We need a drive wheel module, right-hand side, for the new robot vacuum: one unit that goes into the chassis with two screws and a plug, so service can swap it in minutes. Plan on 200,000 a year. I'd like it made for about €6, motor and lead included. We have our own moulding hall and toolroom, and within a day's drive there are die casters, stampers, turned-part and spring shops, sintering firms, board assemblers and motor agents.

The cleaner weighs 4 kg and puts up to 16 N on this wheel. The battery gives 21.6 V and you may draw 8.4 W. I want 0.26 N·m rated at the wheel and at least 0.55 m/s. The underside must run at least 8 mm off the floor. The wheel has to follow the floor down at least 45 mm, and should keep its rated pull while it does. The main board has to know travel and direction to 0.5 mm, on two 5 V channels. It lives in dust, hair and carpet fluff. Any plastic that holds the motor must be V-0.

The bay is 185 mm long, 100 mm high from the underside and 85 mm wide, not counting the lead. Toward the rear, the outer side must fall away with the round body, on a 123 mm radius. The chassis has two 9 mm bosses for M4 screws driven from below, 141 mm apart lengthwise and stepped 9 mm sideways. The lead ends in an eight-way plug of 2 mm pitch. The lift switch sits on the chassis above the module, and something has to press its lever when the wheel hangs. Keep the module under 300 g.

# The design

**What the floor and the bay ask for**

1. **Wheel.** I take 88 mm over the lugs. Rated torque then pulls 0.26 / 0.044 = 5.9 N, and 0.55 m/s needs 119 rpm. A 100 mm wheel would pull only 5.2 N. The 88 mm wheel clears its well by about 2 mm at the tightest place, with the wheel fully down.

2. **Motor.** Output is 0.26 N·m x 14.4 rad/s = 3.7 W from 8.4 W, which a brushed 360-size can motor can give (7,320 rpm, 0.39 A). A brushless motor would last longer but needs a three-phase driver. The €6 aim decides for brushed.

**Letting the wheel drop without moving the motor**

3. **A swinging arm.** A vertical slide would need long guides in the dust, and the motor would have to travel or be coupled through a sliding joint. An arm needs one pivot.

4. **Motor on the pivot axis.** If the motor rode on the arm, its 58 g would bounce with the wheel and eight wires would flex. Fixed in the housing on the pivot's axis, its pinion stays in mesh at every angle and no wire crosses a joint.

5. **Arm length and stack.** The gear centres add up to 70.5 mm. Swinging from 29° below the rim's direction to 15° above gives 70.5 x (sin 29° + sin 15°) = 52 mm of drop. A 50 mm arm would run the wheel into the motor, since their radii are 44 and 14.5 mm and they overlap along the axle. The motor lies inboard, the wheel in the middle and the gearbox outboard, 74.2 mm in all.

6. **Pivot bearings.** A ring on the gearbox base rides on a 22.2 mm journal of the wheel cover. A 5.84 mm pin on the gearbox cover runs in a 6 mm hole in the case. The tyre's mid-plane lies within the journal's height, so the floor load itself hardly tilts the arm.

**Bridging 70 mm and 53:1 in one train**

7. **Four spur stages.** They give 12:30, 12:31, 12:34 and 12:35, or 53.4:1. A planetary set would still need something to span the arm. Three spur stages would need about 45 teeth on the last wheel, 47 mm across instead of 37. Modules grow from 0.6 to 1.0 with the torque. The 12-tooth pinions are shifted by 0.3 modules to avoid undercut.

8. **Acetal gears.** Stall is estimated at 1.3 N·m, so the last mesh carries 1.3 / 0.0175 = 74 N. On its pinion that is 74 / (5.3 x 1 x 0.3) = 47 MPa, with a form factor of 0.3, against a yield of about 65 MPa in cool acetal. That covers a short stall; repeated stalls and wear need a life test. Moulded gears cost far less than cut or sintered steel at this volume.

9. **A stair of gears.** The wheels climb outward from motor to axle. The gearbox top can therefore slope down at the motor end, where the 123 mm body radius takes the room.

10. **Axle.** A 5.96 mm steel shaft runs in two oil-filled bronze bushes, 19 mm apart. With the tyre 8.35 mm outside the first, 16 N puts 16 x 27.35 / 19 = 23 N on it, or 1 MPa. Crush ribs hold the bushes, so the polycarbonate carries little steady stress.

**Pressing the tyre down all the way**

11. **One extension spring.** A torsion spring round the pivot would add the width of its coils to the stack. Instead a spring of 1.2 mm wire lies along the straight back of the housing. It has 41 coils, about 0.84 N/mm and 10 N of initial tension. It pulls 18 N with the arm out and 33 N with it in. Its lever leans back, so the effective arm is 21 mm out and 24 mm in. The tyre presses with 11.4 N in, 8.8 N half out and about 6 N fully out.

12. **Pull in the drop.** The arm leads, so forward drive folds it in and unloads the tyre. At friction 0.8:
   - in: 0.8 x 11.4 x 68 / (68 + 0.8 x 26) = 7.0 N
   - half out: 0.8 x 8.8 x 70 / (70 + 0.8 x 53) = 4.4 N
   - fully out: 2.4 N

   A stronger spring would help, but I estimate that the wheel may carry as little as 12 N, and above that the spring would lift the cleaner off its inner stop. Fully out, the rated pull takes 5.9 / 0.8 + 5.9 x 78 / 62 = 14.8 N, so no spring cures this. Question to the buyer: is the lower pull in the drop enough, or shall the arm trail, which weakens the pull in reverse and needs a new layout round the body radius and a softer spring, as the rated pull would then press the tyre down with 11.4 + 5.9 x 26 / 68 = 13.7 N with the arm in?

13. **Stops.** Three ribs in the case stop the gearbox when it is in. When out, a lug on the base meets a rounded block in the cover. An arm let go from the inner stop brings about (0.78 + 0.37) / 2 x 0.77 rad = 0.44 J.

**Counting, lifting and hair**

14. **Encoder on the motor.** A 12-pole magnet and two Hall latches on the board (not drawn) give 24 counts a turn, or 24 x 53.4 = 1,281 per wheel turn: 0.22 mm each. On the wheel, the same magnet would give 11.5 mm. The price is that a swing of the arm turns the wheel uncounted: 0.77 x 44 = 34 mm of rolling over the full stroke. A sensor for the arm's angle must be added, and a small controller on the encoder board must correct both channels for the swing and, by a set amount at each reversal, for the tooth play; resolution and cost have to be worked out, and the count must be tested in braking too, where the teeth change flanks without a reversal. The model below still lacks this correction and can't be released without it, while the arm's direction waits for the buyer.

15. **Lift flag.** A wall of the stop lug runs on as a flag, and a notch in the case lets the switch's lever reach it.

16. **Hair.** A skirt on the gearbox overlaps a ring of the hub by 1.7 mm. There is no rubbing seal, which would cost torque.

**How each piece is made**

- Wheel case: ABS, moulded. One slide forms the open side and both chassis sockets, another the notch for the spring's hook.
- Wheel cover: V-0 ABS, moulded without slides. Its inner walls have 3° of draft, so the core can run out through the open side.
- Gearbox base and cover: polycarbonate, moulded, for the latch and the spring post.
- Pinion, gears A, B, C and main gear: acetal, moulded. The compound gears and the main gear fill through three gates clear of the thrust faces.
- Hub: ABS, moulded. Tyre: TPE, moulded over it.
- Wheel shaft: C45, ground, turned, knurled, with a milled square.
- Fixing plate: 2 mm DC01, stamped and zinc plated. It spreads the drive over a 14 mm square of the hub.
- Spring: coiled. Encoder board: FR4, reflowed.
- Bought: motor, magnet, bushes, gear pins, C-ring, plug, tie and screws. All six housing and gearbox screws are 3 x 10.

**Putting it together**

1. Fit pinion, board with harness, and magnet to the motor. Screw the motor into the cover.
2. Press a bush and three pins into the gearbox base. Drop in the greased gears, then the shaft with C-ring and main gear.
3. Snap on the gearbox cover with its bush and drive three screws.
4. Press the fixing plate into the hub and the wheel on the square, then tighten the axle screw.
5. Lower the arm onto the journal while turning the rotor until the pinion meshes.
6. Fit the case. One spigot locates it, one sits in a slot and one is free, so the two mouldings may shrink unequally over 149 mm. Drive three screws.
7. Hook the spring in through the open side, with the arm out. Tie the wires to the cover's tab. For service the spring comes off first.

**Check against the brief**

| Target | Verdict |
|---|---|
| Bay 185 x 100 x 85 mm | met: 166 x 88 x 74.2 mm |
| Under 300 g | about 250 g estimated; to be weighed |
| 16 N on the wheel | bushes met: 1 MPa x 0.04 m/s = 0.04 MPa·m/s, against about 1.8 for oil-filled bronze; outer stop must change, as below; inner stop and housing to be tested |
| 21.6 V, 8.4 W | at the limit by the motor's rating, 21.6 x 0.39 = 8.4 W; not shown at 0.26 N·m, where the current must be measured; a stall takes about 1.6 A, which the main board must cut off |
| 0.26 N·m rated | estimated from motor power; to be tested |
| 0.55 m/s | met: 0.63 m/s at rated motor speed |
| 8 mm off the floor | met: 9.3 mm, under the motor's cup |
| 45 mm drop | met: 52 mm |
| Rated pull through the drop | missed: 4.4 N half out, 2.4 N fully out, against 5.9 N |
| 0.5 mm travel, two channels | met on a level floor in one direction, in steps of 0.22 mm; missed while the arm swings, and tooth play on reversing isn't counted either |
| Body radius | met by the housing's wall; open for the rear mounting ear, which stands about 4 mm outside the wall's arc. An arc 6 mm further out clears it and still fits the bay, 73.5 + 6 = 79.5 mm against 85 mm; whether the chassis bosses hold the module that far inside the body must be checked before release |
| Chassis screws | pitch and step met; the rear 9 mm boss clears a housing screw's lug by under 0.1 mm, less than mouldings scatter, so the lug must be moved or flattened there and the fit then tested |
| Plug | met: eight ways at 2 mm pitch |
| Lift switch | flag and notch provided; to be tested in the chassis |
| Dust and hair | to be tested; overlaps only, no seals |
| V-0 round the motor | specified for the cover, which holds it; the ABS grade must be rated V-0 at the cover's thinnest walls |
| Two screws and a plug | met: two M4 screws from below, one plug |
| 200,000 a year | not shown: 11 mouldings a module make 2.2 million a year, for which cavities and press hours must be worked out |
| €6 | not costed, and the arm's sensor and the controller still add to it; served by the brushed motor, moulded gears, one spring and one screw size for housing and gearbox |

Weak spots that stay open:

- The outer stop. A released arm strains block and lug by an estimated 3.5 to 3.7%, beyond where ABS usually yields. Both need more section, or an elastic buffer between them, and first samples then need a snap test.
- The spring's horn in the case. It bears 33 N whenever the cleaner stands, so it needs a creep test.
- The fixing plate's 0.16 mm of play on the square. The hub's own pressed bore takes the drive first and may yield a little at stall before the steel bears, so this needs a stall test.
- Reversing and braking. At rated pull they press the tyre down with 11.4 + 5.9 x 26 / 68 = 13.7 N with the arm in, so where the wheel carries only 12 N the cleaner rises off its inner stop. Either the spring must press with no more than 12 - 2.3 = 9.7 N there, which costs more pull in the drop, or the main board must limit the pull in reverse and braking. That must be settled together with the arm's direction, and then needs a driving test.

design.py (build123d, millimetres) builds the pieces and their assembly, and ends with product, the parts list, where each made piece names the folder of its shop programs. Its other words: bodies: what moves as one, the first standing still; joins: how the copies of a body hold; joints: a tree, each at 0 in the pose drawn; flexible: thin and springy; stops: copies that meet at the end of a range; couples: gears, screws, belts and cables; springs: their two ends; cables: drawn only; order: each copy with the way it comes from, and how far; show: about six seconds of the product at work; stands: false if it is held, hung or bolted down; mounted: what a wall, door or bench holds; part_of: the larger machine; in_place: wound, tied or threaded where it sits; yearly: how many are made in a year; spec: the ratings, loads, sizes and flows of such a product; turn: leaves its place by turning; drives: what moves each axis. Part 1 of 2:

FILE: design.py
"""Right drive wheel module of a robot vacuum: a sprung gearbox arm that swings about its fixed motor.

The module lies on its side. All axes run along z, the origin is on the motor's axis, and +y is up in the cleaner.
Housing and gearbox pieces share their levels with the assembly; the arm's own x runs from the pivot to the axle.
"""

from functools import cache
from math import acos, asin, atan2, cos, degrees, hypot, pi, radians, sin, tan

from build123d import *


# ---- Gear train: module, pinion teeth, wheel teeth of each stage
STAGES = [(0.6, 12, 30), (0.7, 12, 31), (0.8, 12, 34), (1.0, 12, 35)]
PRESSURE_ANGLE = 20
PINION_SHIFT = 0.3  # modules
BACKLASH = 0.12  # modules, in each mesh
CENTRES = [m * ((pinion + wheel) / 2 + PINION_SHIFT) for m, pinion, wheel in STAGES]
PIN_X = [sum(CENTRES[: k + 1]) for k in range(3)]
ARM = sum(CENTRES)  # pivot to axle
WHEEL_LEVELS = [(50.3, 52.6), (53.1, 55.7), (56.2, 59.5), (60, 65.3)]  # faces of gears A, B, C and the main gear
PINION_OVERHANG = 0.3  # a pinion is wider than its wheel
GEAR_BORE, GEAR_HUB_D, GEAR_WEB, GEAR_RIM = 3.1, 5.8, 1.8, 1.8
GATES, GATE_PAD_D, GATE_PAD, GATE_PIP, GATE_R, MAIN_GATE_R = 3, 2.2, 0.15, 0.4, 3.9, 10.2
GEAR_FLOAT = 0.15  # at each end of a hub
PIN_D, PIN_LENGTH = 3, 17
PIN_FOOT = [44, 49.3, 49.3]
PIN_BOSS_D = 5.8
PIN_BOSS_TOP = [50.1, 53.5, 55.5]  # in the base
PIN_BOSS_UNDER = [58.5, 63.8, 63.8]  # in the cover
PIN_PRESS, PIN_PLAY, PIN_SEAT = 0.02, 0.12, 3.7  # the light press only stands a pin up; blind sockets at both ends keep it
PINION_FOOT, PINION_PRESS, PINION_GUARD = 47, 0.05, 0.7
PINION_LEAD, PINION_LEAD_THINNING = 0.6, 0.45  # the ends of its teeth taper to find gear A's gaps; the second is in modules
MAIN_HUB_D, MAIN_PRESS, MAIN_SEAT = 11, 0.02, 6  # the bore only centres the gear; the knurl drives it
GREASE = "synthetic (PAO) grease, NLGI 1, safe on PC, ABS and POM"  # for life: 1 g on teeth, pins and thrust faces, 0.2 g on pivot, journal and spring hooks

# ---- Swing
ARM_ANGLE = -29  # arm fully out, from the housing's rim
SWING = 44
JOURNAL_D, JOURNAL_TOP, JOURNAL_PLAY = 22.2, 42.2, 0.16
PIVOT_D, PIVOT_PLAY, PIVOT_TOP, PIVOT_BOSS_D = 6, 0.16, 63.6, 9.4
TAKE_UP = 0.06  # the spring draws the arm toward the axle; ring and pin both lie this far toward it, so that the arm stands square and the first mesh runs on its centres
END_FLOAT = 0.25  # at each side of the arm
STOP_LUG_WIDTH, STOP_REACH, STOP_LUG_CORES = 6.8, 22.3, (14.8, 19.2)  # lug under the spring lever, cored twice so that a web backs its face
STOP_BLOCK, STOP_BLOCK_TOP, STOP_LEAD = (12, 14), 45.5, 0.8  # far corner of the block that the lug meets when the arm is out
STOP_CORNER_R, STOP_ROOT_R = 1.5, 1  # the block takes the blow of an arm that snaps out
STOP_PLINTH = [(13.6, 5), (13.6, 24), (0, 24), (-10, 10)]  # carries the cup's shoulder on round the block
HOME_RIBS, HOME_RIB, HOME_RIB_FOOT = (57, 62.5, 68), 1.7, 61  # along the gearbox's flank, which meets them when the arm is in
FLAG_REACH, SWITCH_NOTCH = 26, (5, 12, 46)  # the lever of the cleaner's lift switch reaches through this notch (from x, to x, top) to a flag on the arm

# ---- Housing
WALL, DRAFT, RIB_DRAFT = 2, 1.5, 0.7
SHUT_OFF = 3  # draft of faces along whose edge the mould's halves shut on each other
SEAM = 42  # between case and cover
RIM_Y = -16  # the open side
PAST_RIM = -30
LEFT_X = -20.7
NOSE_R = 15.5
BACK_ANGLE = 16  # the straight back of the arch
TAIL, TAIL_R = (73, 24), 30.5  # round end over the gearbox
RIGHT_X = TAIL[0] + TAIL_R
BACK = TAIL[1] * cos(radians(BACK_ANGLE)) - TAIL[0] * sin(radians(BACK_ANGLE)) + TAIL_R  # from the pivot
NOSE = (LEFT_X + NOSE_R, (BACK - NOSE_R + (LEFT_X + NOSE_R) * sin(radians(BACK_ANGLE))) / cos(radians(BACK_ANGLE)))
ROOF = 72.3
SWEEP_CENTRE, SWEEP_R = (42, -49.5), 123  # in x and z: the side wall follows the cleaner's round body
SHOULDER_R, EDGE_R = 12, 2.5
NOSE_CORNER_Y, TAIL_CORNER_Y, CORNER_R = 7, 29.5, 5  # the square corners at both ends of the side wall
PANEL_R, PANEL_WIDTH, PANEL_HEIGHT, PANEL_BEVEL, PANEL_BLEND = 72.7, 31, 1.9, 35, 1.5  # track of the axle cap
ARCH, ARCH_R = (69, 19), 52  # wheel well
DECK = 51.2
WELL_FLOOR, MOTOR_FLOOR = 27.5, 34.7  # outer faces of the cover
CUP_D, CUP_BORE, CUP_FOOT, CUP_TOP = 33.2, 29.4, 30.7, 39
LUG_D, LUG_TOP, LUG_SEAT, LUG_STAND_OFF, LUG_RIM = 8.8, 49, 45.6, 3.5, 1  # inside the rim, a head may stand 0.5 off centre
NOSE_LUG_D, NOSE_LUG_STAND_OFF = 8, 2.8  # leaves 9 mm clear round the ear's screw
BACK_LUG_ANGLE = 140  # on the wheel well
LUGS = [  # place of each housing screw, and the way to its wall
    ((LEFT_X - NOSE_LUG_STAND_OFF, 11.5), 0),
    ((ARCH[0] + ARCH_R + LUG_STAND_OFF, -5), 180),
    ((ARCH[0] + (ARCH_R + LUG_STAND_OFF) * cos(radians(BACK_LUG_ANGLE)), ARCH[1] + (ARCH_R + LUG_STAND_OFF) * sin(radians(BACK_LUG_ANGLE))), BACK_LUG_ANGLE + 180),
]
LUG_SIZES = [(NOSE_LUG_D, NOSE_LUG_STAND_OFF), (LUG_D, LUG_STAND_OFF), (LUG_D, LUG_STAND_OFF)]
BOSS_D, BOSS_FOOT, SPIGOT_D, SPIGOT_HEIGHT = 6.2, 33.6, 5.4, 1.2
PILOT_D, SCREW_HOLE, COARSE_HOLE, HEAD_HOLE = 2.5, 3.3, 3.6, 6.2  # for the 3 x 10 thread-forming screws
LUG_FITS = [  # play of each spigot, its screw's hole, and how much longer than wide both holes are, along the line to the first lug
    (0.04, SCREW_HOLE, 0),  # beside the pivot: locates the case
    (0.2, SCREW_HOLE, 1),  # at the far end: clocks it, and lets the two mouldings shrink unequally
    (0.7, COARSE_HOLE, 0),  # at the back: free all round
]
TAPPING_D, TAPPING_LENGTH, TAPPING_HEAD_D, TAPPING_HEAD_HEIGHT = 3, 10, 5.7, 2.49
MOUNT_SPAN, MOUNT_BACK_Y, MOUNT_HOLE = 141, 2.5, 4.5  # M4 x 12 chassis screws: 7 mm heads go into the sockets from the open side, 9 mm bosses seat behind
EAR_MOUNT, EAR_SOCKET_D = (-32, 47), 7.8  # in x and z
SEAT_MOUNT, SEAT_SOCKET_D = (EAR_MOUNT[0] + MOUNT_SPAN, 56), 8.8
EAR_TIP_X, EAR_TOP = -37.1, [(-37.5, 50), (-31, 52.8), (-19, 55)]
EAR_NOTCH_X, EAR_NOTCH_WIDTH, EAR_NOTCH_DEPTH = -32.8, 4.4, 7
EAR_POCKET, EAR_POCKET_R = (-27.6, 43.5, -21, 51.8), WALL / 2
SEAT_RIGHT_X, SEAT_TOP, SEAT_EDGE_R, SEAT_RELIEF = 114.9, 62.2, 3.5, 3.6
RIM_R, BLEND_R = 0.6, 0.5
DECK_ROOT_R = WALL / 2  # where the hood stands on the deck
CRUSH_RIBS, CRUSH_RIB_D, SEAT_PLAY = 6, 1.4, 0.3  # in the seats of the motor's pilot and the bushes
TAB_THICKNESS, TAB_NECK, TAB_HEAD, TAB_Y = 2.6, 5, 9, (32, 43.5, 46.5)  # T-shaped tab behind the motor that the harness is tied to: root, shoulder and end
TIE_WIDTH, TIE_THICKNESS, TIE_HEAD = 2.5, 1, (5, 4.7, 3.6)
TIE_Y = TAB_Y[1] - TIE_WIDTH / 2 - 0.1

# ---- Gearbox
BOX_WALL, BOX_DRAFT = 1.8, 1
SMALL_END_R, BIG_END_R = 13, 21.3
FLANK_ANGLE = degrees(asin((BIG_END_R - SMALL_END_R) / ARM))
BOX_FOOT, BOX_SEAM, BOX_TOP, BOX_NOSE_TOP, BOX_ROOF, BOX_EDGE_R = 48, 52, 68, 60, 2, 0.6
BOX_FLOOR = BOX_FOOT + BOX_WALL
BOX_INSIDE_R = BOX_WALL / 2  # between wall and roof
BOX_PROFILE = [(-16, 53.8), (-3, BOX_NOSE_TOP), (5, BOX_NOSE_TOP), (27, BOX_TOP), (ARM + 35, BOX_TOP)]  # the top, in x and z
BOX_FACET, BOX_FACET_DEPTH = [(21.5, -17), (27, -11), (48.5, -19.5)], 0.7
BOX_MARKS, BOX_MARK_D, BOX_MARK_DEPTH = [(54, 10), (54, -10)], 4, 0.2
TONGUE, TONGUE_HEIGHT, TONGUE_PLAY = 1.1, 1.4, 0.1
BOX_SCREWS = [((11.3, -14.4), 62.8, 59.8), ((ARM + 24, -1), 67, 63), ((34.5, 15.1), BOX_TOP, 64)]  # place, top of the boss, seat of the head
BOX_BOSS_WEBS = [(90 - FLANK_ANGLE, 1, 45), (180, 4.2, 20)]  # of the first two: way to the wall, reach, flare
BOX_BOSS_D, BOX_POST_D, BOX_BOSS_FLOOR, BOX_PILOT_D = 8.8, 6.3, 2, 2.7  # PC takes a wider pilot hole
CAP_D, CAP_TOP = 17, 70.4
SKIRT_FOOT = 45.3
PINION_HOLE = 10
LATCH_AT, LATCH_WIDTH, LATCH_WINDOW, LATCH_THICKNESS, LATCH_GAP, LATCH_TOP = 46, 11.5, 6.9, 1.9, 0.3, 64.3  # the window is measured at its foot
TOOTH_WIDTH, TOOTH_HEIGHT, TOOTH_TOP, TOOTH_LAND, TOOTH_PLAY = 4.4, 1, 60.6, 0.8, 0.25
PAD_ANGLE, PAD_WIDTH, PAD_REACH = -73, 5, 14.8

# ---- Axle
BUSH_BORE, BUSH_D, BUSH_LENGTH, BUSH_CHAMFER = 6, 13, 3.9, 0.3
BUSH_PRESS = 0.06  # only crush ribs grip a bush, which keeps the steady stress in the PC low
LOWER_BUSH, UPPER_BUSH = BOX_FLOOR - BUSH_LENGTH, 64.9
MAIN_HUB_FOOT = LOWER_BUSH + BUSH_LENGTH + GEAR_FLOAT  # the main gear's hub takes the thrust against both bushes
BUSH_BOSS_FOOT, BUSH_LEAD, SHAFT_HOLE = 44.5, 1, 7.5
SHAFT_D, SHAFT_FOOT, SHAFT_LENGTH, SHAFT_CHAMFER, SHAFT_LEAD = 5.96, 35.4, 33, 0.4, 1
SQUARE, SQUARE_LENGTH, SQUARE_CORNER_R = 4.4, 8.5, 0.3  # the wheel's end of the shaft
GROOVE_D, GROOVE_WIDTH, GROOVE_AT = 4.8, 0.7, 14.7
KNURL_FROM, KNURL_TO = 17, 27  # straight, pitch 0.5
THREAD_D, THREAD_PITCH, THREAD_DEPTH, TAP_DRILL, TAP_DRILL_DEPTH = 3, 0.5, 8.3, 2.5, 10
RING_D, RING_THICKNESS, RING_MOUTH = 7, 0.6, 4.2
RING_FOOT = SHAFT_FOOT + GROOVE_AT  # the main gear seats on the ring, and the lower bush keeps the ring in the gearbox
PLATE_WIDTH, PLATE_THICKNESS, PLATE_CORNER_R, PLATE_PLAY, PLATE_PRESS = 14, 2, 2, 0.16, 0.04
PLATE_TOP = SHAFT_FOOT + SQUARE_LENGTH  # the axle screw clamps the hub on the plate, and the plate on the shoulders of the square
PLATE_FOOT = PLATE_TOP - PLATE_THICKNESS

# ---- Wheel
WHEEL_D, TREAD_D, RIM_D = 88, 81, 68
TYRE_FOOT, TYRE_WIDTH, TYRE_DRAFT = 32, 15, 2
TYRE_TOP, TYRE_MIDDLE = TYRE_FOOT + TYRE_WIDTH, TYRE_FOOT + TYRE_WIDTH / 2
TREAD_LUGS, TREAD_LUG_ROOT, TREAD_LUG_TIP, TREAD_LUG_R = 20, 8.6, 2.4, 1
WHEEL_ANGLE = 11.5
HUB_RINGS = [(32.3, RIM_D / 2, TYRE_TOP), (27.6, 29, 46.7), (17, 18.4, TYRE_TOP)]  # inner and outer radius, top
HUB_RIBS, HUB_RIB, HUB_RIB_TOP = 18, 1.3, 46.3
HUB_ROOT_R = 0.9  # where rim, rings and middle boss stand on the web
SPOKES, SPOKE_TOP = 6, 38.5
FLANGE_D, FLANGE_THICKNESS, FLANGE_NOTCH = 74, 2.4, 3  # keys the tyre
SLEEVE_D, SLEEVE_PRESS, SLEEVE_FOOT = 9.6, 0.04, SHAFT_FOOT - 0.3  # it stands proud of the shaft, so the screw's washer always bears on it
RIM_STEP = (33.2, 0.3)  # radius and depth of the step in the rim's face
TYRE_MARK_R, TYRE_MARK_D, TYRE_MARK_DEPTH, TYRE_MARK_ANGLE = 37.2, 5.2, 0.15, 11.5  # two ejector pads

# ---- Spring
# The lever leans back, so it stays nearly square to the spring as this relaxes: the tyre presses with 11.4 N (arm in), 8.8 N (half out) and 6.1 N (out).
SPRING_WIRE, SPRING_D, SPRING_COILS, SPRING_FREE, SPRING_TENSION = 1.2, 9.7, 41, 67.4, 10  # close-wound; the last is its initial tension in N
POST_Z, HOOK_Z = 51.5, 55  # of its two ends; it rises to clear the tyre
LEVER, LEVER_ANGLE, LEVER_WIDTH, LEVER_FLARE, LEVER_TOP = 24.5, 108, 7.4, 25, 50.5  # the angle is from the arm
POST_D, POST_TOP, POST_ANGLE, POST_ROOT_R = 5.2, 53.8, 107, 0.6
BARB_ANGLE, BARB_WIDTH, BARB_REACH, BARB_UNDER, BARB_LEAD = 150, 2, 3.5, 52.3, 1
BARB_WINDOW, BARB_WINDOW_R, BARB_WINDOW_FROM = 3.3, 1.5, 2  # round-ended, and turned away from the lever's loaded edge: PC cracks at a notch under steady stress
HOOK_AT = (70.3, 46.6)  # middle of the hook in the case
HORN_NOTCH, HORN_RIB, HORN_FOOT = 3.6, 2.6, 51.8  # the case's horn, which that hook goes round
HORN_POST_D, HORN_POST_AHEAD, HORN_BLEND_R = 6.2, 0.5, 5  # a post, blended into the rib, fills the hook and backs the notch, which bears the spring's pull for life
HORN_CORE, HORN_CORE_TOP = 2.6, 68.7
HOOK_R = (SPRING_D - SPRING_WIRE) / 2
HORN_SEAT = 3.15  # from the hook's middle to the floor of the notch
NOTCH_X = HOOK_AT[0] + HORN_SEAT + HORN_NOTCH / 2

# ---- Motor, encoder and harness
MOTOR_VOLTS, MOTOR_AMPS, MOTOR_RPM = 21.6, 0.39, 7320
MOTOR_D, MOTOR_LENGTH, MOTOR_FACE = 27.7, 29.5, 37.4
MOTOR_SLEEVE_D, MOTOR_SLEEVE = 29, (3, 16.2)  # flux sleeve, from the face
MOTOR_SLOT, MOTOR_SLOT_AT = (12.6, 3.6), 18
MOTOR_PILOT_D, MOTOR_PILOT_HEIGHT, MOTOR_PILOT_LEAD, MOTOR_SCREW_PITCH = 10, 2, 0.6, 16  # 360-size motor face
MOTOR_SCREW_D, MOTOR_SCREW_HOLE, MOTOR_THREAD_DEPTH = 2.6, 3.1, 3.5
MOTOR_SHAFT_D, MOTOR_SHAFT_OUT, MOTOR_FLAT, MOTOR_FLAT_LENGTH = 2.3, 16, 2, 5
PINION_TOP = MOTOR_FACE + MOTOR_SHAFT_OUT
MOTOR_REAR_BOSS_D = 9  # the board is soldered flat against it
MOTOR_ROOM, MOTOR_CAN, MOTOR_BORE, MOTOR_FLOAT = (4.8, 27.5), 0.9, 18.2, 0.1  # inside, from the face
ARMATURE_D, ARMATURE, COMMUTATOR_D, COMMUTATOR, ROTOR_SPACER_D = 17.4, (6.5, 18.5), 6, (21, 26), 4
TAG_Y, TAG_WIDTH, TAG_THICKNESS, TAG_LENGTH, TAG_HOLE = 11.3, 2, 0.4, 3.4, 2.2
BOARD_D, BOARD_THICKNESS, BOARD_GAP, BOARD_FLAT_X, BOARD_HOLE = 27, 0.8, 1.4, 10.5, 4
BOARD_TAB_WIDTH, BOARD_TAB_Y = 19, 20.5
BOARD_TOP = MOTOR_FACE - MOTOR_LENGTH - BOARD_GAP
MAGNET_D, MAGNET_THICKNESS, MAGNET_GAP = 19, 3.5, 0.6
WAYS, WAY_PITCH, WIRE_D, WIRE_HOLE, WIRE_Y = 8, 2, 1, 0.8, 18
WAY_X = [(k - (WAYS - 1) / 2) * WAY_PITCH for k in range(WAYS)]
PLUG_AT, PLUG_SIZE = (46, 86.5, 37), (17.8, 4.5, 7)
SEMS_LENGTH, SEMS_WASHER = 8, 0.5


def polar(radius, angle, about=(0, 0)):
    return about[0] + radius * cos(radians(angle)), about[1] + radius * sin(radians(angle))


AXLE = polar(ARM, ARM_ANGLE)
POST_AT = polar(LEVER, ARM_ANGLE + POST_ANGLE)
SPRING_ANGLE = degrees(atan2(HOOK_AT[1] - POST_AT[1], HOOK_AT[0] - POST_AT[0]))
SPRING_FROM = Vector(*polar(-(POST_D + SPRING_WIRE) / 2, SPRING_ANGLE, POST_AT), POST_Z)
SPRING_TO = Vector(*polar(HOOK_R, SPRING_ANGLE, HOOK_AT), HOOK_Z)
SPRING_LENGTH = (SPRING_TO - SPRING_FROM).length
ON_BASE = (Align.CENTER, Align.CENTER, Align.MIN)
ON_ARM = Rot(0, 0, ARM_ANGLE)
ON_LEVER = Rot(0, 0, LEVER_ANGLE - 90)  # in the arm; y runs along the spring lever
ON_POST = Rot(0, 0, POST_ANGLE - 90) * Pos(0, LEVER)  # in the arm
FLANK = Rot(0, 0, -FLANK_ANGLE)  # x runs along the gearbox's lower flank, which lies at y = -SMALL_END_R


# ---- Features that the mouldings share


def drafted(sketch, start, end, draft=DRAFT, mode=Mode.ADD):
    """Extrudes a plan from one level to another, narrowing on the way."""
    faces = [Pos(0, 0, start) * face for face in sketch.faces()]
    for face in faces:
        extrude(face if face.normal_at().Z * (end - start) > 0 else -face, abs(end - start), taper=draft, mode=mode)


def boss(at, diameter, start, end, draft=RIB_DRAFT, mode=Mode.ADD):
    """A round boss that narrows from its root at start."""
    plane = Plane((*at, start), z_dir=(0, 0, end - start))
    tip = diameter / 2 - abs(end - start) * tan(radians(draft))
    add(Solid.make_cone(diameter / 2, tip, abs(end - start), plane) if draft else Solid.make_cylinder(tip, abs(end - start), plane), mode=mode)


def cored(at, diameter, mouth, floor, draft=0, lead_in=0):
    """A cored hole, with a lead-in at its mouth."""
    boss(at, diameter, mouth, floor, draft, Mode.SUBTRACT)
    if lead_in:
        boss(at, diameter + 2 * lead_in, mouth, mouth + (1.5 if floor > mouth else -1.5) * lead_in, 45, Mode.SUBTRACT)


def slotted(at, width, extra, toward, mouth, floor):
    """A cored hole that is longer than wide by extra, along the line to another place."""
    if not extra:
        return cored(at, width, mouth, floor)
    with BuildSketch(mode=Mode.PRIVATE) as slot:
        with Locations(at):
            SlotOverall(width + extra, width, rotation=degrees(atan2(toward[1] - at[1], toward[0] - at[0])))
    drafted(slot.sketch, mouth, floor, 0, Mode.SUBTRACT)


def pilot(at, diameter, root, tip, lead_in=0.4):
    """A parallel pin or journal with a lead-in at its tip."""
    shoulder = tip - lead_in if tip > root else tip + lead_in
    boss(at, diameter, root, shoulder, 0)
    boss(at, diameter, shoulder, tip, 45)


def ribbed_seat(at, diameter, mouth, floor, lead_in):
    """A drafted seat with parallel crush ribs, whose crests lie on the diameter; they take up the moulding's scatter."""
    cored(at, diameter + SEAT_PLAY, mouth, floor, RIB_DRAFT)
    for k in range(CRUSH_RIBS):
        boss(polar((diameter + CRUSH_RIB_D) / 2, k * 360 / CRUSH_RIBS, at), CRUSH_RIB_D, floor, mouth, 0)
    cored(at, diameter + SEAT_PLAY + 0.4 * lead_in, mouth, mouth + (lead_in if floor > mouth else -lead_in), 25)


def patch(x0, y0, x1, y1, turn=0):
    """A rectangular plan by its corners, turned about the origin."""
    with BuildSketch() as plan:
        with Locations(Rot(0, 0, turn) * Pos((x0 + x1) / 2, (y0 + y1) / 2)):
            Rectangle(abs(x1 - x0), abs(y1 - y0))
    return plan.sketch


def lug_plan(at, angle, width, stand_off):
    """A D-shaped plan that ties a screw boss to its wall."""
    reach = stand_off + WALL * 0.8
    with BuildSketch() as plan:
        with BuildLine(mode=Mode.PRIVATE) as edge:
            arc = CenterArc((0, 0), width / 2, 90, 180)
            Polyline(arc @ 1, (reach, -width / 2), (reach, width / 2), arc @ 0)
        with Locations(Pos(*at) * Rot(0, 0, angle)):
            add(Face(edge.wire()))
    return plan.sketch


# ---- Housing bodies; inset = 0 is the outside, inset = WALL the room inside


def hood_plan(inset):
    with BuildSketch() as plan:
        with BuildLine():
            tail = CenterArc(TAIL, TAIL_R - inset, 0, 90 + BACK_ANGLE)
            nose = CenterArc(NOSE, NOSE_R - inset, 90 + BACK_ANGLE, 90 - BACK_ANGLE)
            Line(tail @ 1, nose @ 0)
            Polyline(nose @ 1, (LEFT_X + inset, PAST_RIM), (RIGHT_X - inset, PAST_RIM), tail @ 0)
        make_face()
    return plan.sketch


def well_plan(inset):
    with BuildSketch() as plan:
        with BuildLine():
            arch = CenterArc(ARCH, ARCH_R - inset, 0, 180)
            Polyline(arch @ 1, ((arch @ 1).X, PAST_RIM), ((arch @ 0).X, PAST_RIM), arch @ 0)
        make_face()
    return plan.sketch


@cache
def under_roof(plan, inset, radius):
    """A drafted plan cut off at the side wall, with its upper edges rounded."""
    with BuildPart() as part:
        drafted(plan(inset), SEAM, ROOF + 1)
        with BuildSketch(Plane.XZ):
            with Locations(SWEEP_CENTRE):
                Circle(SWEEP_R - inset)
                Rectangle(SWEEP_R, 2 * SWEEP_R, align=(Align.MIN, Align.MIN))
            with Locations((0, ROOF - inset)):
                Rectangle(4 * SWEEP_R, ROOF - SEAM + 5, align=(Align.CENTER, Align.MAX), mode=Mode.INTERSECT)
        extrude(amount=SWEEP_R, both=True, mode=Mode.INTERSECT)
        tops = [face for face in part.faces() if face.normal_at().Z > 0.5]
        edges = [edge for face in tops for edge in face.edges()]
        fillet([edge for edge in edges if edges.count(edge) == 1 and edge.center().Y > PAST_RIM + inset + 2], radius - inset)
    return part.part


def nose_corner_plan(inset):
    with BuildSketch() as plan:
        add(patch(LEFT_X + inset, PAST_RIM, LEFT_X + 2 * SHOULDER_R, NOSE_CORNER_Y - inset))
        fillet(plan.vertices().group_by(Axis.Y)[-1], CORNER_R - inset)
    return plan.sketch


def tail_corner_plan(inset):
    with BuildSketch() as plan:
        add(patch(RIGHT_X - 2 * SHOULDER_R, PAST_RIM, RIGHT_X - inset, TAIL_CORNER_Y - inset))
        fillet(plan.vertices().group_by(Axis.Y)[-1], CORNER_R - inset)
    return plan.sketch


@cache
def well_body(inset, level, draft=DRAFT):
    """The wheel well from the seam to its deck or its floor."""
    way = 1 if level > SEAM else -1
    with BuildPart() as part:
        drafted(well_plan(inset), SEAM, level - way * inset, draft)
        fillet([edge for edge in part.faces().sort_by(Axis.Z)[-(way > 0)].edges() if edge.center().Y > RIM_Y], EDGE_R - inset)
    return part.part


@cache
def case_body(inset):
    with BuildPart() as part:
        add(under_roof(hood_plan, inset, SHOULDER_R))
        add(well_body(inset, DECK))
        fillet(part.edges(Select.NEW).filter_by(lambda edge: edge.center().Z > SEAM + 1 and edge.center().Y > RIM_Y), DECK_ROOT_R)
        add(under_roof(nose_corner_plan, inset, EDGE_R))
        add(under_roof(tail_corner_plan, inset, EDGE_R))
        with BuildSketch(mode=Mode.PRIVATE) as panel:
            with BuildLine(mode=Mode.PRIVATE):
                track = CenterArc((0, 0), PANEL_R, ARM_ANGLE / 2, ARM_ANGLE / 2 + SWING)
            SlotArc(track, PANEL_WIDTH - inset)
        drafted(panel.sketch, ROOF - inset, ROOF - inset + PANEL_HEIGHT, PANEL_BEVEL)
        split(bisect_by=Plane.XZ.offset(WALL - RIM_Y + inset / 2), keep=Keep.BOTTOM)
        slopes = part.faces().filter_by(GeomType.CONE).filter_by(lambda face: face.center().Z > ROOF - inset)
        fillet(ShapeList(edge for face in slopes for edge in face.edges()).filter_by(GeomType.CIRCLE), PANEL_BLEND)
    return part.part


@cache
def cover_body(inset):
    draft = SHUT_OFF if inset else DRAFT  # the core runs out through the open side along the inner faces
    with BuildPart() as part:
        drafted(hood_plan(inset), SEAM, MOTOR_FLOOR + inset, draft)
        fillet([edge for edge in part.faces().sort_by(Axis.Z)[0].edges() if edge.center().Y > RIM_Y], EDGE_R - inset)
        add(well_body(inset, WELL_FLOOR, draft))
    return part.part


def rim_plane(way):
    """The open side, drafted away from the seam; its normal points into the housing."""
    return Plane((0, RIM_Y, SEAM), x_dir=(1, 0, 0), z_dir=(0, cos(radians(RIB_DRAFT)), -way * sin(radians(RIB_DRAFT))))


@cache
def mount_cores():
    """What the slide on the open side forms: both chassis sockets with their screw holes, and the pocket in the ear."""
    mouth, depth = Plane.XZ.offset(-RIM_Y + 1), MOUNT_BACK_Y - WALL - RIM_Y + 1
    with BuildPart() as cores:
        for at, socket in ((EAR_MOUNT, EAR_SOCKET_D), (SEAT_MOUNT, SEAT_SOCKET_D)):
            with BuildSketch(mouth):
                with Locations(at):
                    Circle(socket / 2)
            extrude(amount=-depth, taper=1)
            with BuildSketch(mouth):
                with Locations(at):
                    Circle(MOUNT_HOLE / 2)
            extrude(amount=-depth - WALL - 0.5)
        with BuildSketch(mouth) as pocket:
            add(patch(*EAR_POCKET))
            with Locations(EAR_MOUNT):
                Circle(EAR_SOCKET_D / 2 + 1.3, mode=Mode.SUBTRACT)
            offset(amount=-EAR_POCKET_R, kind=Kind.INTERSECTION)
            offset(amount=EAR_POCKET_R)  # rounds its corners
        extrude(-pocket.sketch.faces()[0], depth, taper=1)
    return cores.part


def notch_core(length):
    """The pin that comes in through the back of the arch and forms the notch of the spring's horn."""
    return Solid.make_cone(HORN_NOTCH / 2, HORN_NOTCH / 2 + length * tan(radians(RIB_DRAFT)), length, Plane((NOTCH_X, HOOK_AT[1] - HORN_RIB, HOOK_Z), z_dir=(0, 1, 0)))


def switch_core():
    """The steel that forms the notch for the cleaner's lift switch."""
    left, right, top = SWITCH_NOTCH
    with BuildPart() as core:
        drafted(patch(left, BACK - 2 * WALL, right, BACK + 4 * WALL), SEAM, top, 3)
    return core.part


@cache
def seat_relief():
    """Thins the corner between the wheel well and the screw seat."""
    x, z = RIGHT_X - WALL - 0.5, DECK - WALL
    with BuildPart() as relief:
        with BuildSketch(Plane.XZ.offset(-RIM_Y + 1)):
            Polygon((x - 1, z - 0.5), (x + SEAT_RELIEF + 1, z - 0.5), (x - 1, z + SEAT_RELIEF + 1.5), align=None)
        extrude(amount=RIM_Y - MOUNT_BACK_Y + 1)
    return relief.part


@cache
def make_wheel_case():
    with BuildPart() as ear:
        drafted(patch(EAR_TIP_X, PAST_RIM, LEFT_X + WALL, MOUNT_BACK_Y), SEAM, ROOF)
        with BuildSketch(Plane.XZ):
            Polygon((EAR_TOP[0][0], SEAM), (EAR_TOP[-1][0], SEAM), *EAR_TOP[::-1], align=None)
        extrude(amount=-PAST_RIM, both=True, mode=Mode.INTERSECT)
        fillet(ear.edges().filter_by(lambda edge: edge.center().Z > EAR_MOUNT[1] and PAST_RIM + 1 < edge.center().Y and edge.center().X < LEFT_X), BLEND_R)
    with BuildPart() as seat:
        drafted(patch(RIGHT_X - WALL, PAST_RIM, SEAT_RIGHT_X, MOUNT_BACK_Y), DECK - 1, SEAT_TOP)
        fillet(seat.faces().sort_by(Axis.Z)[-1].edges().sort_by(Axis.X)[-1], SEAT_EDGE_R)
        fillet(seat.faces().sort_by(Axis.Y)[-1].edges().sort_by(Axis.Z)[-1], BLEND_R)
    side, post = HORN_RIB / 2 + 0.2, (HOOK_AT[0] + HORN_POST_AHEAD, HOOK_AT[1])
    with BuildSketch() as horn_plan:
        add(patch(post[0], HOOK_AT[1] - side, RIGHT_X, HOOK_AT[1] + side))
        with Locations(post):
            Circle(HORN_POST_D / 2)
        fillet(horn_plan.vertices().filter_by_position(Axis.X, post[0], NOTCH_X), HORN_BLEND_R)
    with BuildPart() as horn:
        drafted(horn_plan.sketch, ROOF, HORN_FOOT, RIB_DRAFT)
        cored(post, HORN_CORE, HORN_FOOT, HORN_CORE_TOP, RIB_DRAFT)
        drafted(patch(NOTCH_X - 0.3, HOOK_AT[1] - 2 * side, RIGHT_X + WALL, HOOK_AT[1] + 2 * side), HORN_FOOT, HOOK_Z + SPRING_WIRE, DRAFT, Mode.SUBTRACT)
        add(under_roof(hood_plan, WALL / 2, SHOULDER_R), mode=Mode.INTERSECT)
    pivot_mouth = SWEEP_CENTRE[1] + (SWEEP_R**2 - SWEEP_CENTRE[0] ** 2) ** 0.5
    with BuildPart() as pivot_boss:
        boss((0, 0), PIVOT_BOSS_D, pivot_mouth + WALL, BOX_NOSE_TOP + END_FLOAT)
        add(under_roof(hood_plan, WALL / 2, SHOULDER_R), mode=Mode.INTERSECT)
    with BuildPart() as home_ribs:
        flank = SMALL_END_R - (ROOF - BOX_SEAM) * tan(radians(BOX_DRAFT))
        for x in HOME_RIBS:
            drafted(patch(x - HOME_RIB / 2, flank, x + HOME_RIB / 2, BACK, ARM_ANGLE + SWING + FLANK_ANGLE), ROOF, HOME_RIB_FOOT, BOX_DRAFT)
        add(under_roof(hood_plan, WALL / 2, SHOULDER_R), mode=Mode.INTERSECT)
    with BuildPart() as case:
        add(case_body(0))
        add([ear.part, seat.part])
        for (at, angle), size in zip(LUGS, LUG_SIZES):
            drafted(lug_plan(at, angle, *size), SEAM, LUG_TOP, RIB_DRAFT)
        add(case_body(WALL), mode=Mode.SUBTRACT)
        add(seat_relief(), mode=Mode.SUBTRACT)
        split(bisect_by=rim_plane(1))
        rim = case.faces().filter_by(lambda face: face.normal_at().Y < -0.99 and abs(face.center().Y - RIM_Y) < 1).sort_by(SortBy.AREA)[-1]
        roof = [edge for face in case.faces() if face.normal_at().Z > 0.5 and face.center().Z > SEAT_TOP for edge in face.edges()]
        fillet([edge for edge in rim.edges() if edge in roof], RIM_R)
        add([horn.part, pivot_boss.part, home_ribs.part])
        cored((0, 0), PIVOT_D, BOX_NOSE_TOP + END_FLOAT, ROOF, lead_in=0.4)
        fillet(case.edges().filter_by(lambda edge: edge.center().Z > pivot_mouth - 1.5 and hypot(edge.center().X, edge.center().Y) < PIVOT_D and edge.length > PIVOT_D), 1.1)
        for (at, _), (width, _), (play, hole, extra) in zip(LUGS, LUG_SIZES, LUG_FITS):
            boss(at, width - 2 * LUG_RIM, LUG_SEAT, ROOF, -RIB_DRAFT, Mode.SUBTRACT)
            slotted(at, hole, extra, LUGS[0][0], SEAM, LUG_SEAT)
            slotted(at, SPIGOT_D + play, extra, LUGS[0][0], SEAM, SEAM + SPIGOT_HEIGHT)
        add(mount_cores(), mode=Mode.SUBTRACT)
        add([notch_core(SHOULDER_R), switch_core()], mode=Mode.SUBTRACT)
        with BuildSketch(mode=Mode.PRIVATE) as notch:
            with Locations((EAR_NOTCH_X, RIM_Y - 0.5)):
                Ellipse(EAR_NOTCH_WIDTH / 2, EAR_NOTCH_DEPTH)
        drafted(notch.sketch, EAR_TOP[-1][1], EAR_MOUNT[1] + 1, 0, Mode.SUBTRACT)
    return case.part


def stop_block(inset):
    """The block that stops the arm when it is out, on a plinth that ties it to cup and floor; inset = WALL is their hollow, cored from outside."""
    face = STOP_LUG_WIDTH / 2 - (BOX_FOOT - MOTOR_FLOOR) * tan(radians(BOX_DRAFT))
    with BuildSketch() as plinth:
        Polygon(*STOP_PLINTH, align=None)
        offset(amount=-inset, kind=Kind.INTERSECTION)
        Circle(CUP_D / 2 - 2 * (WALL - inset), mode=Mode.SUBTRACT)
    with BuildSketch() as plan:
        add(patch(face + inset, STOP_REACH - inset, STOP_BLOCK[0] - inset, STOP_BLOCK[1] + inset))
        fillet(plan.vertices(), STOP_CORNER_R - inset / 2)
    with BuildPart() as block:
        drafted(ON_ARM * ON_LEVER * plinth.sketch, MOTOR_FLOOR, CUP_TOP - inset)
        drafted(ON_ARM * ON_LEVER * plan.sketch, MOTOR_FLOOR, STOP_BLOCK_TOP - inset, BOX_DRAFT)
        if not inset:
            fillet(block.edges(Select.NEW).filter_by_position(Axis.Z, CUP_TOP - 0.1, CUP_TOP + 0.1), STOP_ROOT_R)
            chamfer(block.faces().sort_by(Axis.Z)[-1].edges(), STOP_LEAD)
    return block.part


def tab_plan():
    """The tab that takes a pull on the harness; its head keeps the tie on."""
    root, shoulder, end = TAB_Y
    with BuildSketch() as plan:
        add([patch(-TAB_NECK / 2, root, TAB_NECK / 2, end), patch(-TAB_HEAD / 2, shoulder, TAB_HEAD / 2, end)])
        fillet(plan.vertices().filter_by(lambda corner: abs(corner.X) > TAB_NECK / 2 + 1), 1)
    return plan.sketch


@cache
def make_wheel_cover():
    motor_screws = [(0, way * MOTOR_SCREW_PITCH / 2) for way in (1, -1)]
    with BuildPart() as cup:
        boss((0, 0), CUP_D, MOTOR_FLOOR + WALL, CUP_TOP)
        fillet(cup.faces().sort_by(Axis.Z)[-1].edges(), BLEND_R)
        boss((0, 0), CUP_D, MOTOR_FLOOR + WALL, CUP_FOOT)
    with BuildPart() as cover:
        add(cover_body(0))
        for (at, angle), (_, stand_off) in zip(LUGS, LUG_SIZES):
            drafted(lug_plan(at, angle, BOSS_D, stand_off), SEAM, BOSS_FOOT, RIB_DRAFT)
        drafted(tab_plan(), SEAM, SEAM - TAB_THICKNESS)
        add(cover_body(WALL), mode=Mode.SUBTRACT)
        add(stop_block(0))
        add(stop_block(WALL), mode=Mode.SUBTRACT)
        split(bisect_by=rim_plane(-1))
        add(cup.part)
        pilot((0, 0), JOURNAL_D, CUP_TOP, JOURNAL_TOP, 0.5)
        cored((0, 0), CUP_BORE, CUP_FOOT, MOTOR_FACE, RIB_DRAFT, 0.4)
        with BuildSketch(mode=Mode.PRIVATE) as coring:
            Circle(JOURNAL_D / 2 - 1.7)
            Circle(MOTOR_PILOT_D / 2 + 1.6, mode=Mode.SUBTRACT)
            Rectangle(BOSS_D, JOURNAL_D, mode=Mode.SUBTRACT)
        drafted(coring.sketch, MOTOR_FACE, JOURNAL_TOP - WALL, RIB_DRAFT, Mode.SUBTRACT)
        ribbed_seat((0, 0), MOTOR_PILOT_D, MOTOR_FACE, JOURNAL_TOP, MOTOR_PILOT_LEAD)  # centres the 360-size motor's pilot without play
        for at in motor_screws:
            cored(at, MOTOR_SCREW_HOLE, MOTOR_FACE, JOURNAL_TOP, DRAFT)
        for at, _ in LUGS:
            pilot(at, SPIGOT_D, SEAM, SEAM + SPIGOT_HEIGHT, 0.3)
            cored(at, PILOT_D, SEAM + SPIGOT_HEIGHT, LUG_SEAT - TAPPING_LENGTH - 0.7, RIB_DRAFT, 0.3)
    return cover.part


# ---- Gearbox


def pear_plan(inset):
    with BuildSketch() as plan:
        with BuildLine():
            big = CenterArc((ARM, 0), BIG_END_R - inset, -90 - FLANK_ANGLE, 180 + 2 * FLANK_ANGLE)
            small = CenterArc((0, 0), SMALL_END_R - inset, 90 + FLANK_ANGLE, 180 - 2 * FLANK_ANGLE)
            Line(big @ 1, small @ 0)
            Line(small @ 1, big @ 0)
        make_face()
    return plan.sketch


@cache
def under_box_top(drop):
    """All that lies more than drop under the gearbox's top."""
    with BuildPart() as part:
        with BuildSketch(Plane.XZ):
            Polygon((BOX_PROFILE[0][0], BOX_FOOT), (BOX_PROFILE[-1][0], BOX_FOOT), *[(x, z - drop) for x, z in BOX_PROFILE[::-1]], align=None)
        extrude(amount=2 * BIG_END_R, both=True)
    return part.part


@cache
def box_body(inset, drop):
    with BuildPart() as part:
        drafted(pear_plan(inset), BOX_SEAM, BOX_TOP + 1, BOX_DRAFT)
        add(under_box_top(drop), mode=Mode.INTERSECT)
        if inset:  # the roof's creases are rounded on the inside
            fillet(part.edges().filter_by(Axis.Y), BOX_ROOF)
        edges = [edge for face in part.faces() if face.normal_at().Z > 0.5 for edge in face.edges()]
        fillet([edge for edge in edges if edges.count(edge) == 1], BOX_INSIDE_R if inset else BOX_EDGE_R)
    return part.part


def boss_web(at, angle, reach, flare):
    """A plan that fairs a screw boss into the gearbox's wall."""
    x, y = polar(BOX_BOSS_D / 2 - 0.15, 90 + flare)
    wide = y + (reach - x) * tan(radians(flare))
    with BuildSketch() as plan:
        with Locations(Pos(*at) * Rot(0, 0, angle)):
            Polygon((x, y), (x, -y), (reach, -wide), (reach, wide), align=None)
    return plan.sketch


def on_flank(width, inner, outer):
    """A plan at the latch, from inner to outer beyond the gearbox's flank."""
    return patch(LATCH_AT - width / 2, -SMALL_END_R - inner, LATCH_AT + width / 2, -SMALL_END_R - outer, -FLANK_ANGLE)


@cache
def base_cores():
    """The steel that rises under the latch loop and under the barb of the spring post."""
    with BuildSketch() as window:
        add(patch(BARB_WINDOW_FROM, -BARB_WINDOW / 2, LEVER_WIDTH, BARB_WINDOW / 2, BARB_ANGLE))
        fillet(window.vertices(), BARB_WINDOW_R)
    with BuildPart() as cores:
        drafted(on_flank(LATCH_WINDOW, -LATCH_GAP, LATCH_THICKNESS + 2), BOX_FOOT, TOOTH_TOP + TOOTH_PLAY, SHUT_OFF)  # the window's edges lean
        drafted(ON_POST * window.sketch, BOX_FOOT, BARB_UNDER, SHUT_OFF)
    return cores.part


@cache
def make_gearbox_base():
    axle, ring, ring_foot = (ARM, 0), (TAKE_UP, 0), CUP_TOP + END_FLOAT
    grow = (BOX_SEAM - BOX_FOOT) * tan(radians(BOX_DRAFT))
    with BuildPart() as tongue:
        drafted(pear_plan(BOX_WALL + TONGUE_PLAY), BOX_SEAM, BOX_SEAM + TONGUE_HEIGHT, 4)
        for at, *_ in BOX_SCREWS:
            cored(at, BOX_BOSS_D + 2 * TONGUE_PLAY, BOX_SEAM, BOX_TOP)
    with BuildPart() as loop:
        drafted(on_flank(LATCH_WIDTH - 0.2, LATCH_GAP, LATCH_GAP + LATCH_THICKNESS - 0.1), BOX_SEAM, LATCH_TOP, RIB_DRAFT)
        fillet(loop.faces().sort_by(Axis.Z)[-1].edges().sort_by(SortBy.LENGTH)[:2], 1.2)
        fillet(loop.faces().sort_by(Axis.Y)[0].edges().sort_by(Axis.Z)[1:], BLEND_R)
    with BuildPart() as barb:  # its sloping top leads the hook on, and clears the case when the arm is in
        drafted(patch(0, -BARB_WIDTH / 2, BARB_REACH, BARB_WIDTH / 2), BARB_UNDER, POST_TOP, 5)
        chamfer(barb.faces().sort_by(Axis.Z)[-1].edges().sort_by(Axis.X)[-1], BARB_LEAD)
    with BuildSketch() as lever:  # for the spring
        with BuildLine():
            tip = CenterArc((0, LEVER), LEVER_WIDTH / 2, 0, 180 - LEVER_FLARE)
            heel = (tip @ 1).X - ((tip @ 1).Y - SMALL_END_R / 2) * tan(radians(LEVER_FLARE))
            Polyline(tip @ 1, (heel, SMALL_END_R / 2), (LEVER_WIDTH / 2, SMALL_END_R / 2), tip @ 0)
        make_face()
    with BuildPart() as base:
        drafted(pear_plan(-grow), BOX_FOOT, BOX_SEAM, BOX_DRAFT)
        drafted(ON_LEVER * lever.sketch, BOX_FOOT, LEVER_TOP, BOX_DRAFT)
        add(tongue.part)
        drafted(pear_plan(BOX_WALL + TONGUE_PLAY + TONGUE + 0.1), BOX_SEAM + TONGUE_HEIGHT, BOX_FLOOR, BOX_DRAFT, Mode.SUBTRACT)
        for at, *_ in BOX_SCREWS:
            boss(at, BOX_BOSS_D + 0.1, BOX_FOOT, BOX_SEAM)
        for (at, *_), web in zip(BOX_SCREWS, BOX_BOSS_WEBS):
            drafted(boss_web(at, *web), BOX_FOOT, BOX_SEAM, RIB_DRAFT)
        # ring that rides on the journal, and the stop lug, whose leading wall runs on as the lift switch's flag
        boss((0, 0), 2 * (SMALL_END_R + grow), BOX_FOOT, ring_foot, BOX_DRAFT)
        side, lug_foot = STOP_LUG_WIDTH / 2, CUP_TOP + STOP_ROOT_R
        drafted(ON_LEVER * (patch(-side, SMALL_END_R - 1, side, STOP_REACH) + patch(side - BOX_WALL, SMALL_END_R, side, FLAG_REACH)), BOX_FOOT, lug_foot, BOX_DRAFT)
        for reach in STOP_LUG_CORES:
            cored(polar(reach, LEVER_ANGLE), STOP_LUG_WIDTH - 2 * BOX_WALL, lug_foot, BOX_FOOT, BOX_DRAFT)
        cored(ring, JOURNAL_D + JOURNAL_PLAY, ring_foot, JOURNAL_TOP, lead_in=0.3)
        cored(ring, JOURNAL_D + JOURNAL_PLAY, JOURNAL_TOP, BOX_FOOT, DRAFT)
        cored((0, 0), PINION_HOLE, BOX_FOOT, BOX_FLOOR, lead_in=0.4)
        # skirt that dips into the hub, and the seat of the lower bush
        boss(axle, 2 * (BIG_END_R + grow), BOX_FOOT, SKIRT_FOOT, BOX_DRAFT)
        cored(axle, 2 * (BIG_END_R - BOX_WALL + 0.2), SKIRT_FOOT, BOX_FOOT, BOX_DRAFT)
        boss(axle, CAP_D, BOX_FOOT, BUSH_BOSS_FOOT)
        ribbed_seat(axle, BUSH_D - BUSH_PRESS, BOX_FLOOR, LOWER_BUSH, BUSH_LEAD)
        cored(axle, SHAFT_HOLE, LOWER_BUSH, BUSH_BOSS_FOOT)
        # sockets of the gear pins
        boss((PIN_X[0], 0), PIN_BOSS_D, BOX_FOOT, PIN_FOOT[0] - 1.2)
        for x, foot, top in zip(PIN_X, PIN_FOOT, PIN_BOSS_TOP):
            boss((x, 0), PIN_BOSS_D, BOX_FLOOR, top, BOX_DRAFT)
            cored((x, 0), PIN_D - PIN_PRESS, top, foot)
            cored((x, 0), PIN_D + 0.2, top, foot + PIN_SEAT, 2, 0.3)
        for at, _, seat in BOX_SCREWS:
            boss(at, BOX_POST_D, BOX_SEAM, seat - BOX_BOSS_FLOOR)
            cored(at, BOX_PILOT_D, seat - BOX_BOSS_FLOOR, seat - TAPPING_LENGTH - 0.6, RIB_DRAFT, 0.3)
        # latch loop, and the foot of the pad at the motor end
        drafted(on_flank(LATCH_WIDTH, -1, LATCH_GAP + LATCH_THICKNESS), BOX_FOOT, BOX_SEAM, RIB_DRAFT)
        add(loop.part)
        drafted(patch(SMALL_END_R - 1, -PAD_WIDTH / 2, PAD_REACH, PAD_WIDTH / 2, PAD_ANGLE), BOX_FOOT, BOX_SEAM, 10)
        # barbed post for the spring
        boss(polar(LEVER, POST_ANGLE), POST_D, LEVER_TOP, POST_TOP)
        fillet(base.edges(Select.LAST).filter_by(GeomType.CIRCLE).sort_by(Axis.Z)[0], POST_ROOT_R)
        add(ON_POST * Rot(0, 0, BARB_ANGLE) * barb.part)
        add(base_cores(), mode=Mode.SUBTRACT)
    return base.part


@cache
def tooth_room(top):
    """The wedge that the latch's tooth stands in, from the seam up to a level."""
    foot = TOOTH_WIDTH + 2 * (TOOTH_TOP - BOX_SEAM) * tan(radians(SHUT_OFF))
    with BuildPart() as room:
        drafted(on_flank(foot, -BOX_WALL, TOOTH_HEIGHT + 2), BOX_SEAM, top, SHUT_OFF)  # the tooth's sides lean
    return room.part

@cache
def make_gearbox_cover():
    axle = (ARM, 0)
    with BuildPart() as tooth:  # of the latch, with a long lead-in
        with BuildSketch(Plane(FLANK * Plane.YZ.offset(LATCH_AT).location)):
            y = -SMALL_END_R
            Polygon((y + 1, BOX_SEAM), (y + 1, TOOTH_TOP), (y - TOOTH_HEIGHT, TOOTH_TOP), (y - TOOTH_HEIGHT, TOOTH_TOP - TOOTH_LAND), (y, BOX_SEAM), align=None)
        extrude(amount=TOOTH_WIDTH, both=True)
        add(tooth_room(TOOTH_TOP), mode=Mode.INTERSECT)
    with BuildPart() as facet:
        with BuildSketch(mode=Mode.PRIVATE) as plan:
            Polygon(*BOX_FACET[::-1], align=None)
            fillet(plan.vertices().sort_by(Axis.Y)[-1], 2)
        drafted(plan.sketch, BOX_TOP + 1, BOX_NOSE_TOP, 0)
        add(under_box_top(BOX_FACET_DEPTH), mode=Mode.SUBTRACT)
    with BuildPart() as pin_bosses:
        for x, under in zip(PIN_X, PIN_BOSS_UNDER):
            boss((x, 0), PIN_BOSS_D, BOX_TOP, under)
        boss((0, 0), PIN_BOSS_D, BOX_TOP, PINION_TOP + PINION_GUARD, BOX_DRAFT)  # keeps the pinion on its shaft
        add(under_box_top(BOX_ROOF / 2), mode=Mode.INTERSECT)
    with BuildPart() as cover:
        add(box_body(0, 0))
        add(facet.part, mode=Mode.SUBTRACT)
        boss(axle, CAP_D, BOX_TOP, CAP_TOP, 3)
        fillet(cover.edges().filter_by(GeomType.CIRCLE).filter_by(lambda edge: abs(edge.radius - CAP_D / 2) < 0.2 and edge.is_closed), BOX_EDGE_R)
        pilot((TAKE_UP, 0), PIVOT_D - PIVOT_PLAY, BOX_NOSE_TOP - 1, PIVOT_TOP)
        drafted(patch(SMALL_END_R - 1.5, -PAD_WIDTH / 2, PAD_REACH, PAD_WIDTH / 2, PAD_ANGLE), BOX_SEAM, BOX_NOSE_TOP - 0.2, BOX_DRAFT)
        add(tooth.part)
        add(box_body(BOX_WALL, BOX_ROOF), mode=Mode.SUBTRACT)
        add(pin_bosses.part)
        for x, foot, under in zip(PIN_X, PIN_FOOT, PIN_BOSS_UNDER):
            cored((x, 0), PIN_D + PIN_PLAY, under, foot + PIN_LENGTH + 0.1, lead_in=0.3)
        boss(axle, CAP_D, BOX_TOP - BOX_ROOF, UPPER_BUSH)
        ribbed_seat(axle, BUSH_D - BUSH_PRESS, UPPER_BUSH, UPPER_BUSH + BUSH_LENGTH, BUSH_LEAD)
        cored((0, 0), 2.8, PINION_TOP + PINION_GUARD, PIVOT_TOP - 1.5, BOX_DRAFT)
        for (at, top, _), web in zip(BOX_SCREWS, BOX_BOSS_WEBS):
            drafted(boss_web(at, *web), BOX_SEAM, top, RIB_DRAFT)
        for at, top, seat in BOX_SCREWS:
            boss(at, BOX_BOSS_D, BOX_SEAM, top)
            cored(at, HEAD_HOLE, BOX_TOP, seat, 0.6)
            cored(at, BOX_POST_D + 0.2, BOX_SEAM, seat - BOX_BOSS_FLOOR, RIB_DRAFT, 0.3)
            cored(at, SCREW_HOLE, seat - BOX_BOSS_FLOOR, seat)
        for at in BOX_MARKS:
            cored(at, BOX_MARK_D, BOX_TOP, BOX_TOP - BOX_MARK_DEPTH, 30)
    return cover.part


# ---- Gears; each stands on its hub's lower face, with a pinion tooth toward +x and a wheel gap toward -x


def teeth_plan(module, count, shift, first, thinner=0):
    """Involute spur teeth, the first one centred on the angle first; thinner, in modules, comes off their thickness and their tips."""
    pitch, alpha = module * count / 2, radians(PRESSURE_ANGLE)
    base, tip, root = pitch * cos(alpha), pitch + module * (1 + shift - thinner), pitch - module * (1.25 - shift)
    thickness = module * (pi / 2 + 2 * shift * tan(alpha) - BACKLASH / 2 - thinner)

    def half(radius):
        roll = acos(min(base / radius, 1))
        return degrees(thickness / (2 * pitch) + tan(alpha) - alpha - tan(roll) + roll)

    start, step = max(base, root + 0.3 * module), 360 / count
    flank = [start, (start + tip) / 2, tip]
    foot = min(half(start) + degrees(0.15 * module / root), step / 2 - 0.5)
    edges = []
    for angle in (first + k * step for k in range(count)):
        edges += [
            Edge.make_line(polar(root, angle - foot), polar(start, angle - half(start))),
            Edge.make_three_point_arc(*[polar(r, angle - half(r)) for r in flank]),
            Edge.make_three_point_arc(*[polar(tip, angle + way * half(tip)) for way in (-1, 0, 1)]),
            Edge.make_three_point_arc(*[polar(r, angle + half(r)) for r in flank[::-1]]),
            Edge.make_line(polar(start, angle + half(start)), polar(root, angle + foot)),
            Edge.make_three_point_arc(*[polar(root, angle + turn) for turn in (foot, step / 2, step - foot)]),
        ]
    return Face(Wire(edges))


def pinion_plan(stage, thinner=0):
    return teeth_plan(*STAGES[stage][:2], PINION_SHIFT, 0, thinner)


def wheel_plan(stage):
    module, _, count = STAGES[stage]
    return teeth_plan(module, count, 0, 180 + 180 / count)


def rim_bore(stage):
    module, _, count = STAGES[stage]
    return module * (count - 2.5) - 2 * GEAR_RIM


GEAR_FOOT = [top + GEAR_FLOAT for top in PIN_BOSS_TOP]
MAIN_WEB = (WHEEL_LEVELS[3][0] + 0.8 - MAIN_HUB_FOOT, WHEEL_LEVELS[3][0] + 2.8 - MAIN_HUB_FOOT)


def gate_places(stage):
    """Where a stage's wheel is filled: the ends of three pads on its web, outside the thrust faces and sunk so far that a gate's pip touches nothing."""
    if stage < len(GEAR_FOOT):
        radius, level = GATE_R, min(GATE_PIP, WHEEL_LEVELS[stage][1] - GEAR_WEB - GEAR_FOOT[stage] - GATE_PAD)
    else:
        radius, level = MAIN_GATE_R, WHEEL_LEVELS[stage][1] - MAIN_HUB_FOOT - GATE_PIP
    return [(*polar(radius, k * 360 / GATES), level) for k in range(GATES)]


def gate_pads(stage, web):
    for x, y, z in gate_places(stage):
        boss((x, y), GATE_PAD_D, web, z, 3)


@cache
def compound_gear(k):
    low, high = (z - GEAR_FOOT[k] for z in WHEEL_LEVELS[k])
    pinion_top = WHEEL_LEVELS[k + 1][1] + PINION_OVERHANG - GEAR_FOOT[k]
    hub_top = PIN_BOSS_UNDER[k] - GEAR_FLOAT - GEAR_FOOT[k]
    with BuildPart() as gear:
        drafted(wheel_plan(k), low, high, 0)
        drafted(pinion_plan(k + 1), high, pinion_top, 0)
        cored((0, 0), rim_bore(k), low, high - GEAR_WEB, 2)
        boss((0, 0), GEAR_HUB_D + 0.2, high - GEAR_WEB, 0)
        if hub_top > pinion_top:
            boss((0, 0), GEAR_HUB_D, pinion_top, hub_top)
        else:  # the cover's boss dips into the pinion
            cored((0, 0), PIN_BOSS_D + 1, pinion_top, hub_top, 2)
        cored((0, 0), GEAR_BORE, 0, hub_top, lead_in=0.3)
        gate_pads(k, high - GEAR_WEB)
    return gear.part


def make_gear_a():
    return compound_gear(0)


def make_gear_b():
    return compound_gear(1)


def make_gear_c():
    return compound_gear(2)


def motor_flat_plan(deeper):
    """What the flat takes off the motor's shaft."""
    return patch(-MOTOR_SHAFT_D / 2, MOTOR_FLAT - MOTOR_SHAFT_D / 2 - deeper, MOTOR_SHAFT_D / 2, MOTOR_SHAFT_D)


@cache
def make_pinion():
    low, high = WHEEL_LEVELS[0][0] - 2 * PINION_OVERHANG - PINION_FOOT, PINION_TOP - PINION_FOOT
    with BuildPart() as pinion:
        drafted(pinion_plan(0), low, high - PINION_LEAD, 0)
        loft([Pos(0, 0, high - PINION_LEAD) * pinion_plan(0), Pos(0, 0, high) * pinion_plan(0, PINION_LEAD_THINNING)], ruled=True)
        boss((0, 0), GEAR_HUB_D, low, 0)
        cored((0, 0), MOTOR_SHAFT_D - PINION_PRESS, 0, high, lead_in=0.3)
        drafted(motor_flat_plan(PINION_PRESS / 2), high - MOTOR_FLAT_LENGTH, high, 0)  # keys on the flat of the motor's shaft, and seats on its end
    return pinion.part


@cache
def make_main_gear():
    low, high = (z - MAIN_HUB_FOOT for z in WHEEL_LEVELS[3])
    hub_top = UPPER_BUSH - GEAR_FLOAT - MAIN_HUB_FOOT
    under, over = MAIN_WEB
    with BuildPart() as gear:
        drafted(wheel_plan(3), low, high, 0)
        cored((0, 0), rim_bore(3) - 1, low, under, 2)
        cored((0, 0), rim_bore(3) - 1, high, over, 2)
        boss((0, 0), MAIN_HUB_D + 0.2, under, 0)
        boss((0, 0), MAIN_HUB_D, under, hub_top, DRAFT)
        cored((0, 0), SHAFT_D - MAIN_PRESS, 0, hub_top)
        cored((0, 0), SHAFT_D - MAIN_PRESS + 2 * (hub_top - MAIN_SEAT) * tan(radians(0.5)), 0, hub_top - MAIN_SEAT, 0.5)
        cored((0, 0), RING_D + 0.4, 0, RING_FOOT + RING_THICKNESS - MAIN_HUB_FOOT, 5, 0.2)  # seats on the C-ring and keeps it shut
        gate_pads(3, over)
    return gear.part


# ---- Axle and wheel


def square_plan(play):
    """The hole for the shaft's square end."""
    with BuildSketch() as plan:
        RectangleRounded(SQUARE + play, SQUARE + play, SQUARE_CORNER_R)
    return plan.sketch


def plate_plan(grow):
    with BuildSketch() as plan:
        RectangleRounded(PLATE_WIDTH + 2 * grow, PLATE_WIDTH + 2 * grow, PLATE_CORNER_R + grow)
    return plan.sketch


@cache
def make_wheel_shaft():
    with BuildPart() as shaft:
        Cylinder(SHAFT_D / 2, SHAFT_LENGTH, align=ON_BASE)
        chamfer(shaft.edges().sort_by(Axis.Z)[-1], SHAFT_CHAMFER)
        chamfer(shaft.edges().sort_by(Axis.Z)[0], SHAFT_LEAD)
        with BuildSketch(Plane.XY.offset(GROOVE_AT)):
            Circle(SHAFT_D)
            Circle(GROOVE_D / 2, mode=Mode.SUBTRACT)
        extrude(amount=GROOVE_WIDTH, mode=Mode.SUBTRACT)
        with PolarLocations((SQUARE + SHAFT_D) / 2, 4):
            Box(SHAFT_D, SHAFT_D, SQUARE_LENGTH, align=ON_BASE, mode=Mode.SUBTRACT)
        cored((0, 0), THREAD_D, 0, THREAD_DEPTH)  # M3
        cored((0, 0), TAP_DRILL, 0, TAP_DRILL_DEPTH)
        with Locations((0, 0, TAP_DRILL_DEPTH)):
            Cone(TAP_DRILL / 2, 0, TAP_DRILL / 2 / tan(radians(59)), align=ON_BASE, mode=Mode.SUBTRACT)
    return shaft.part
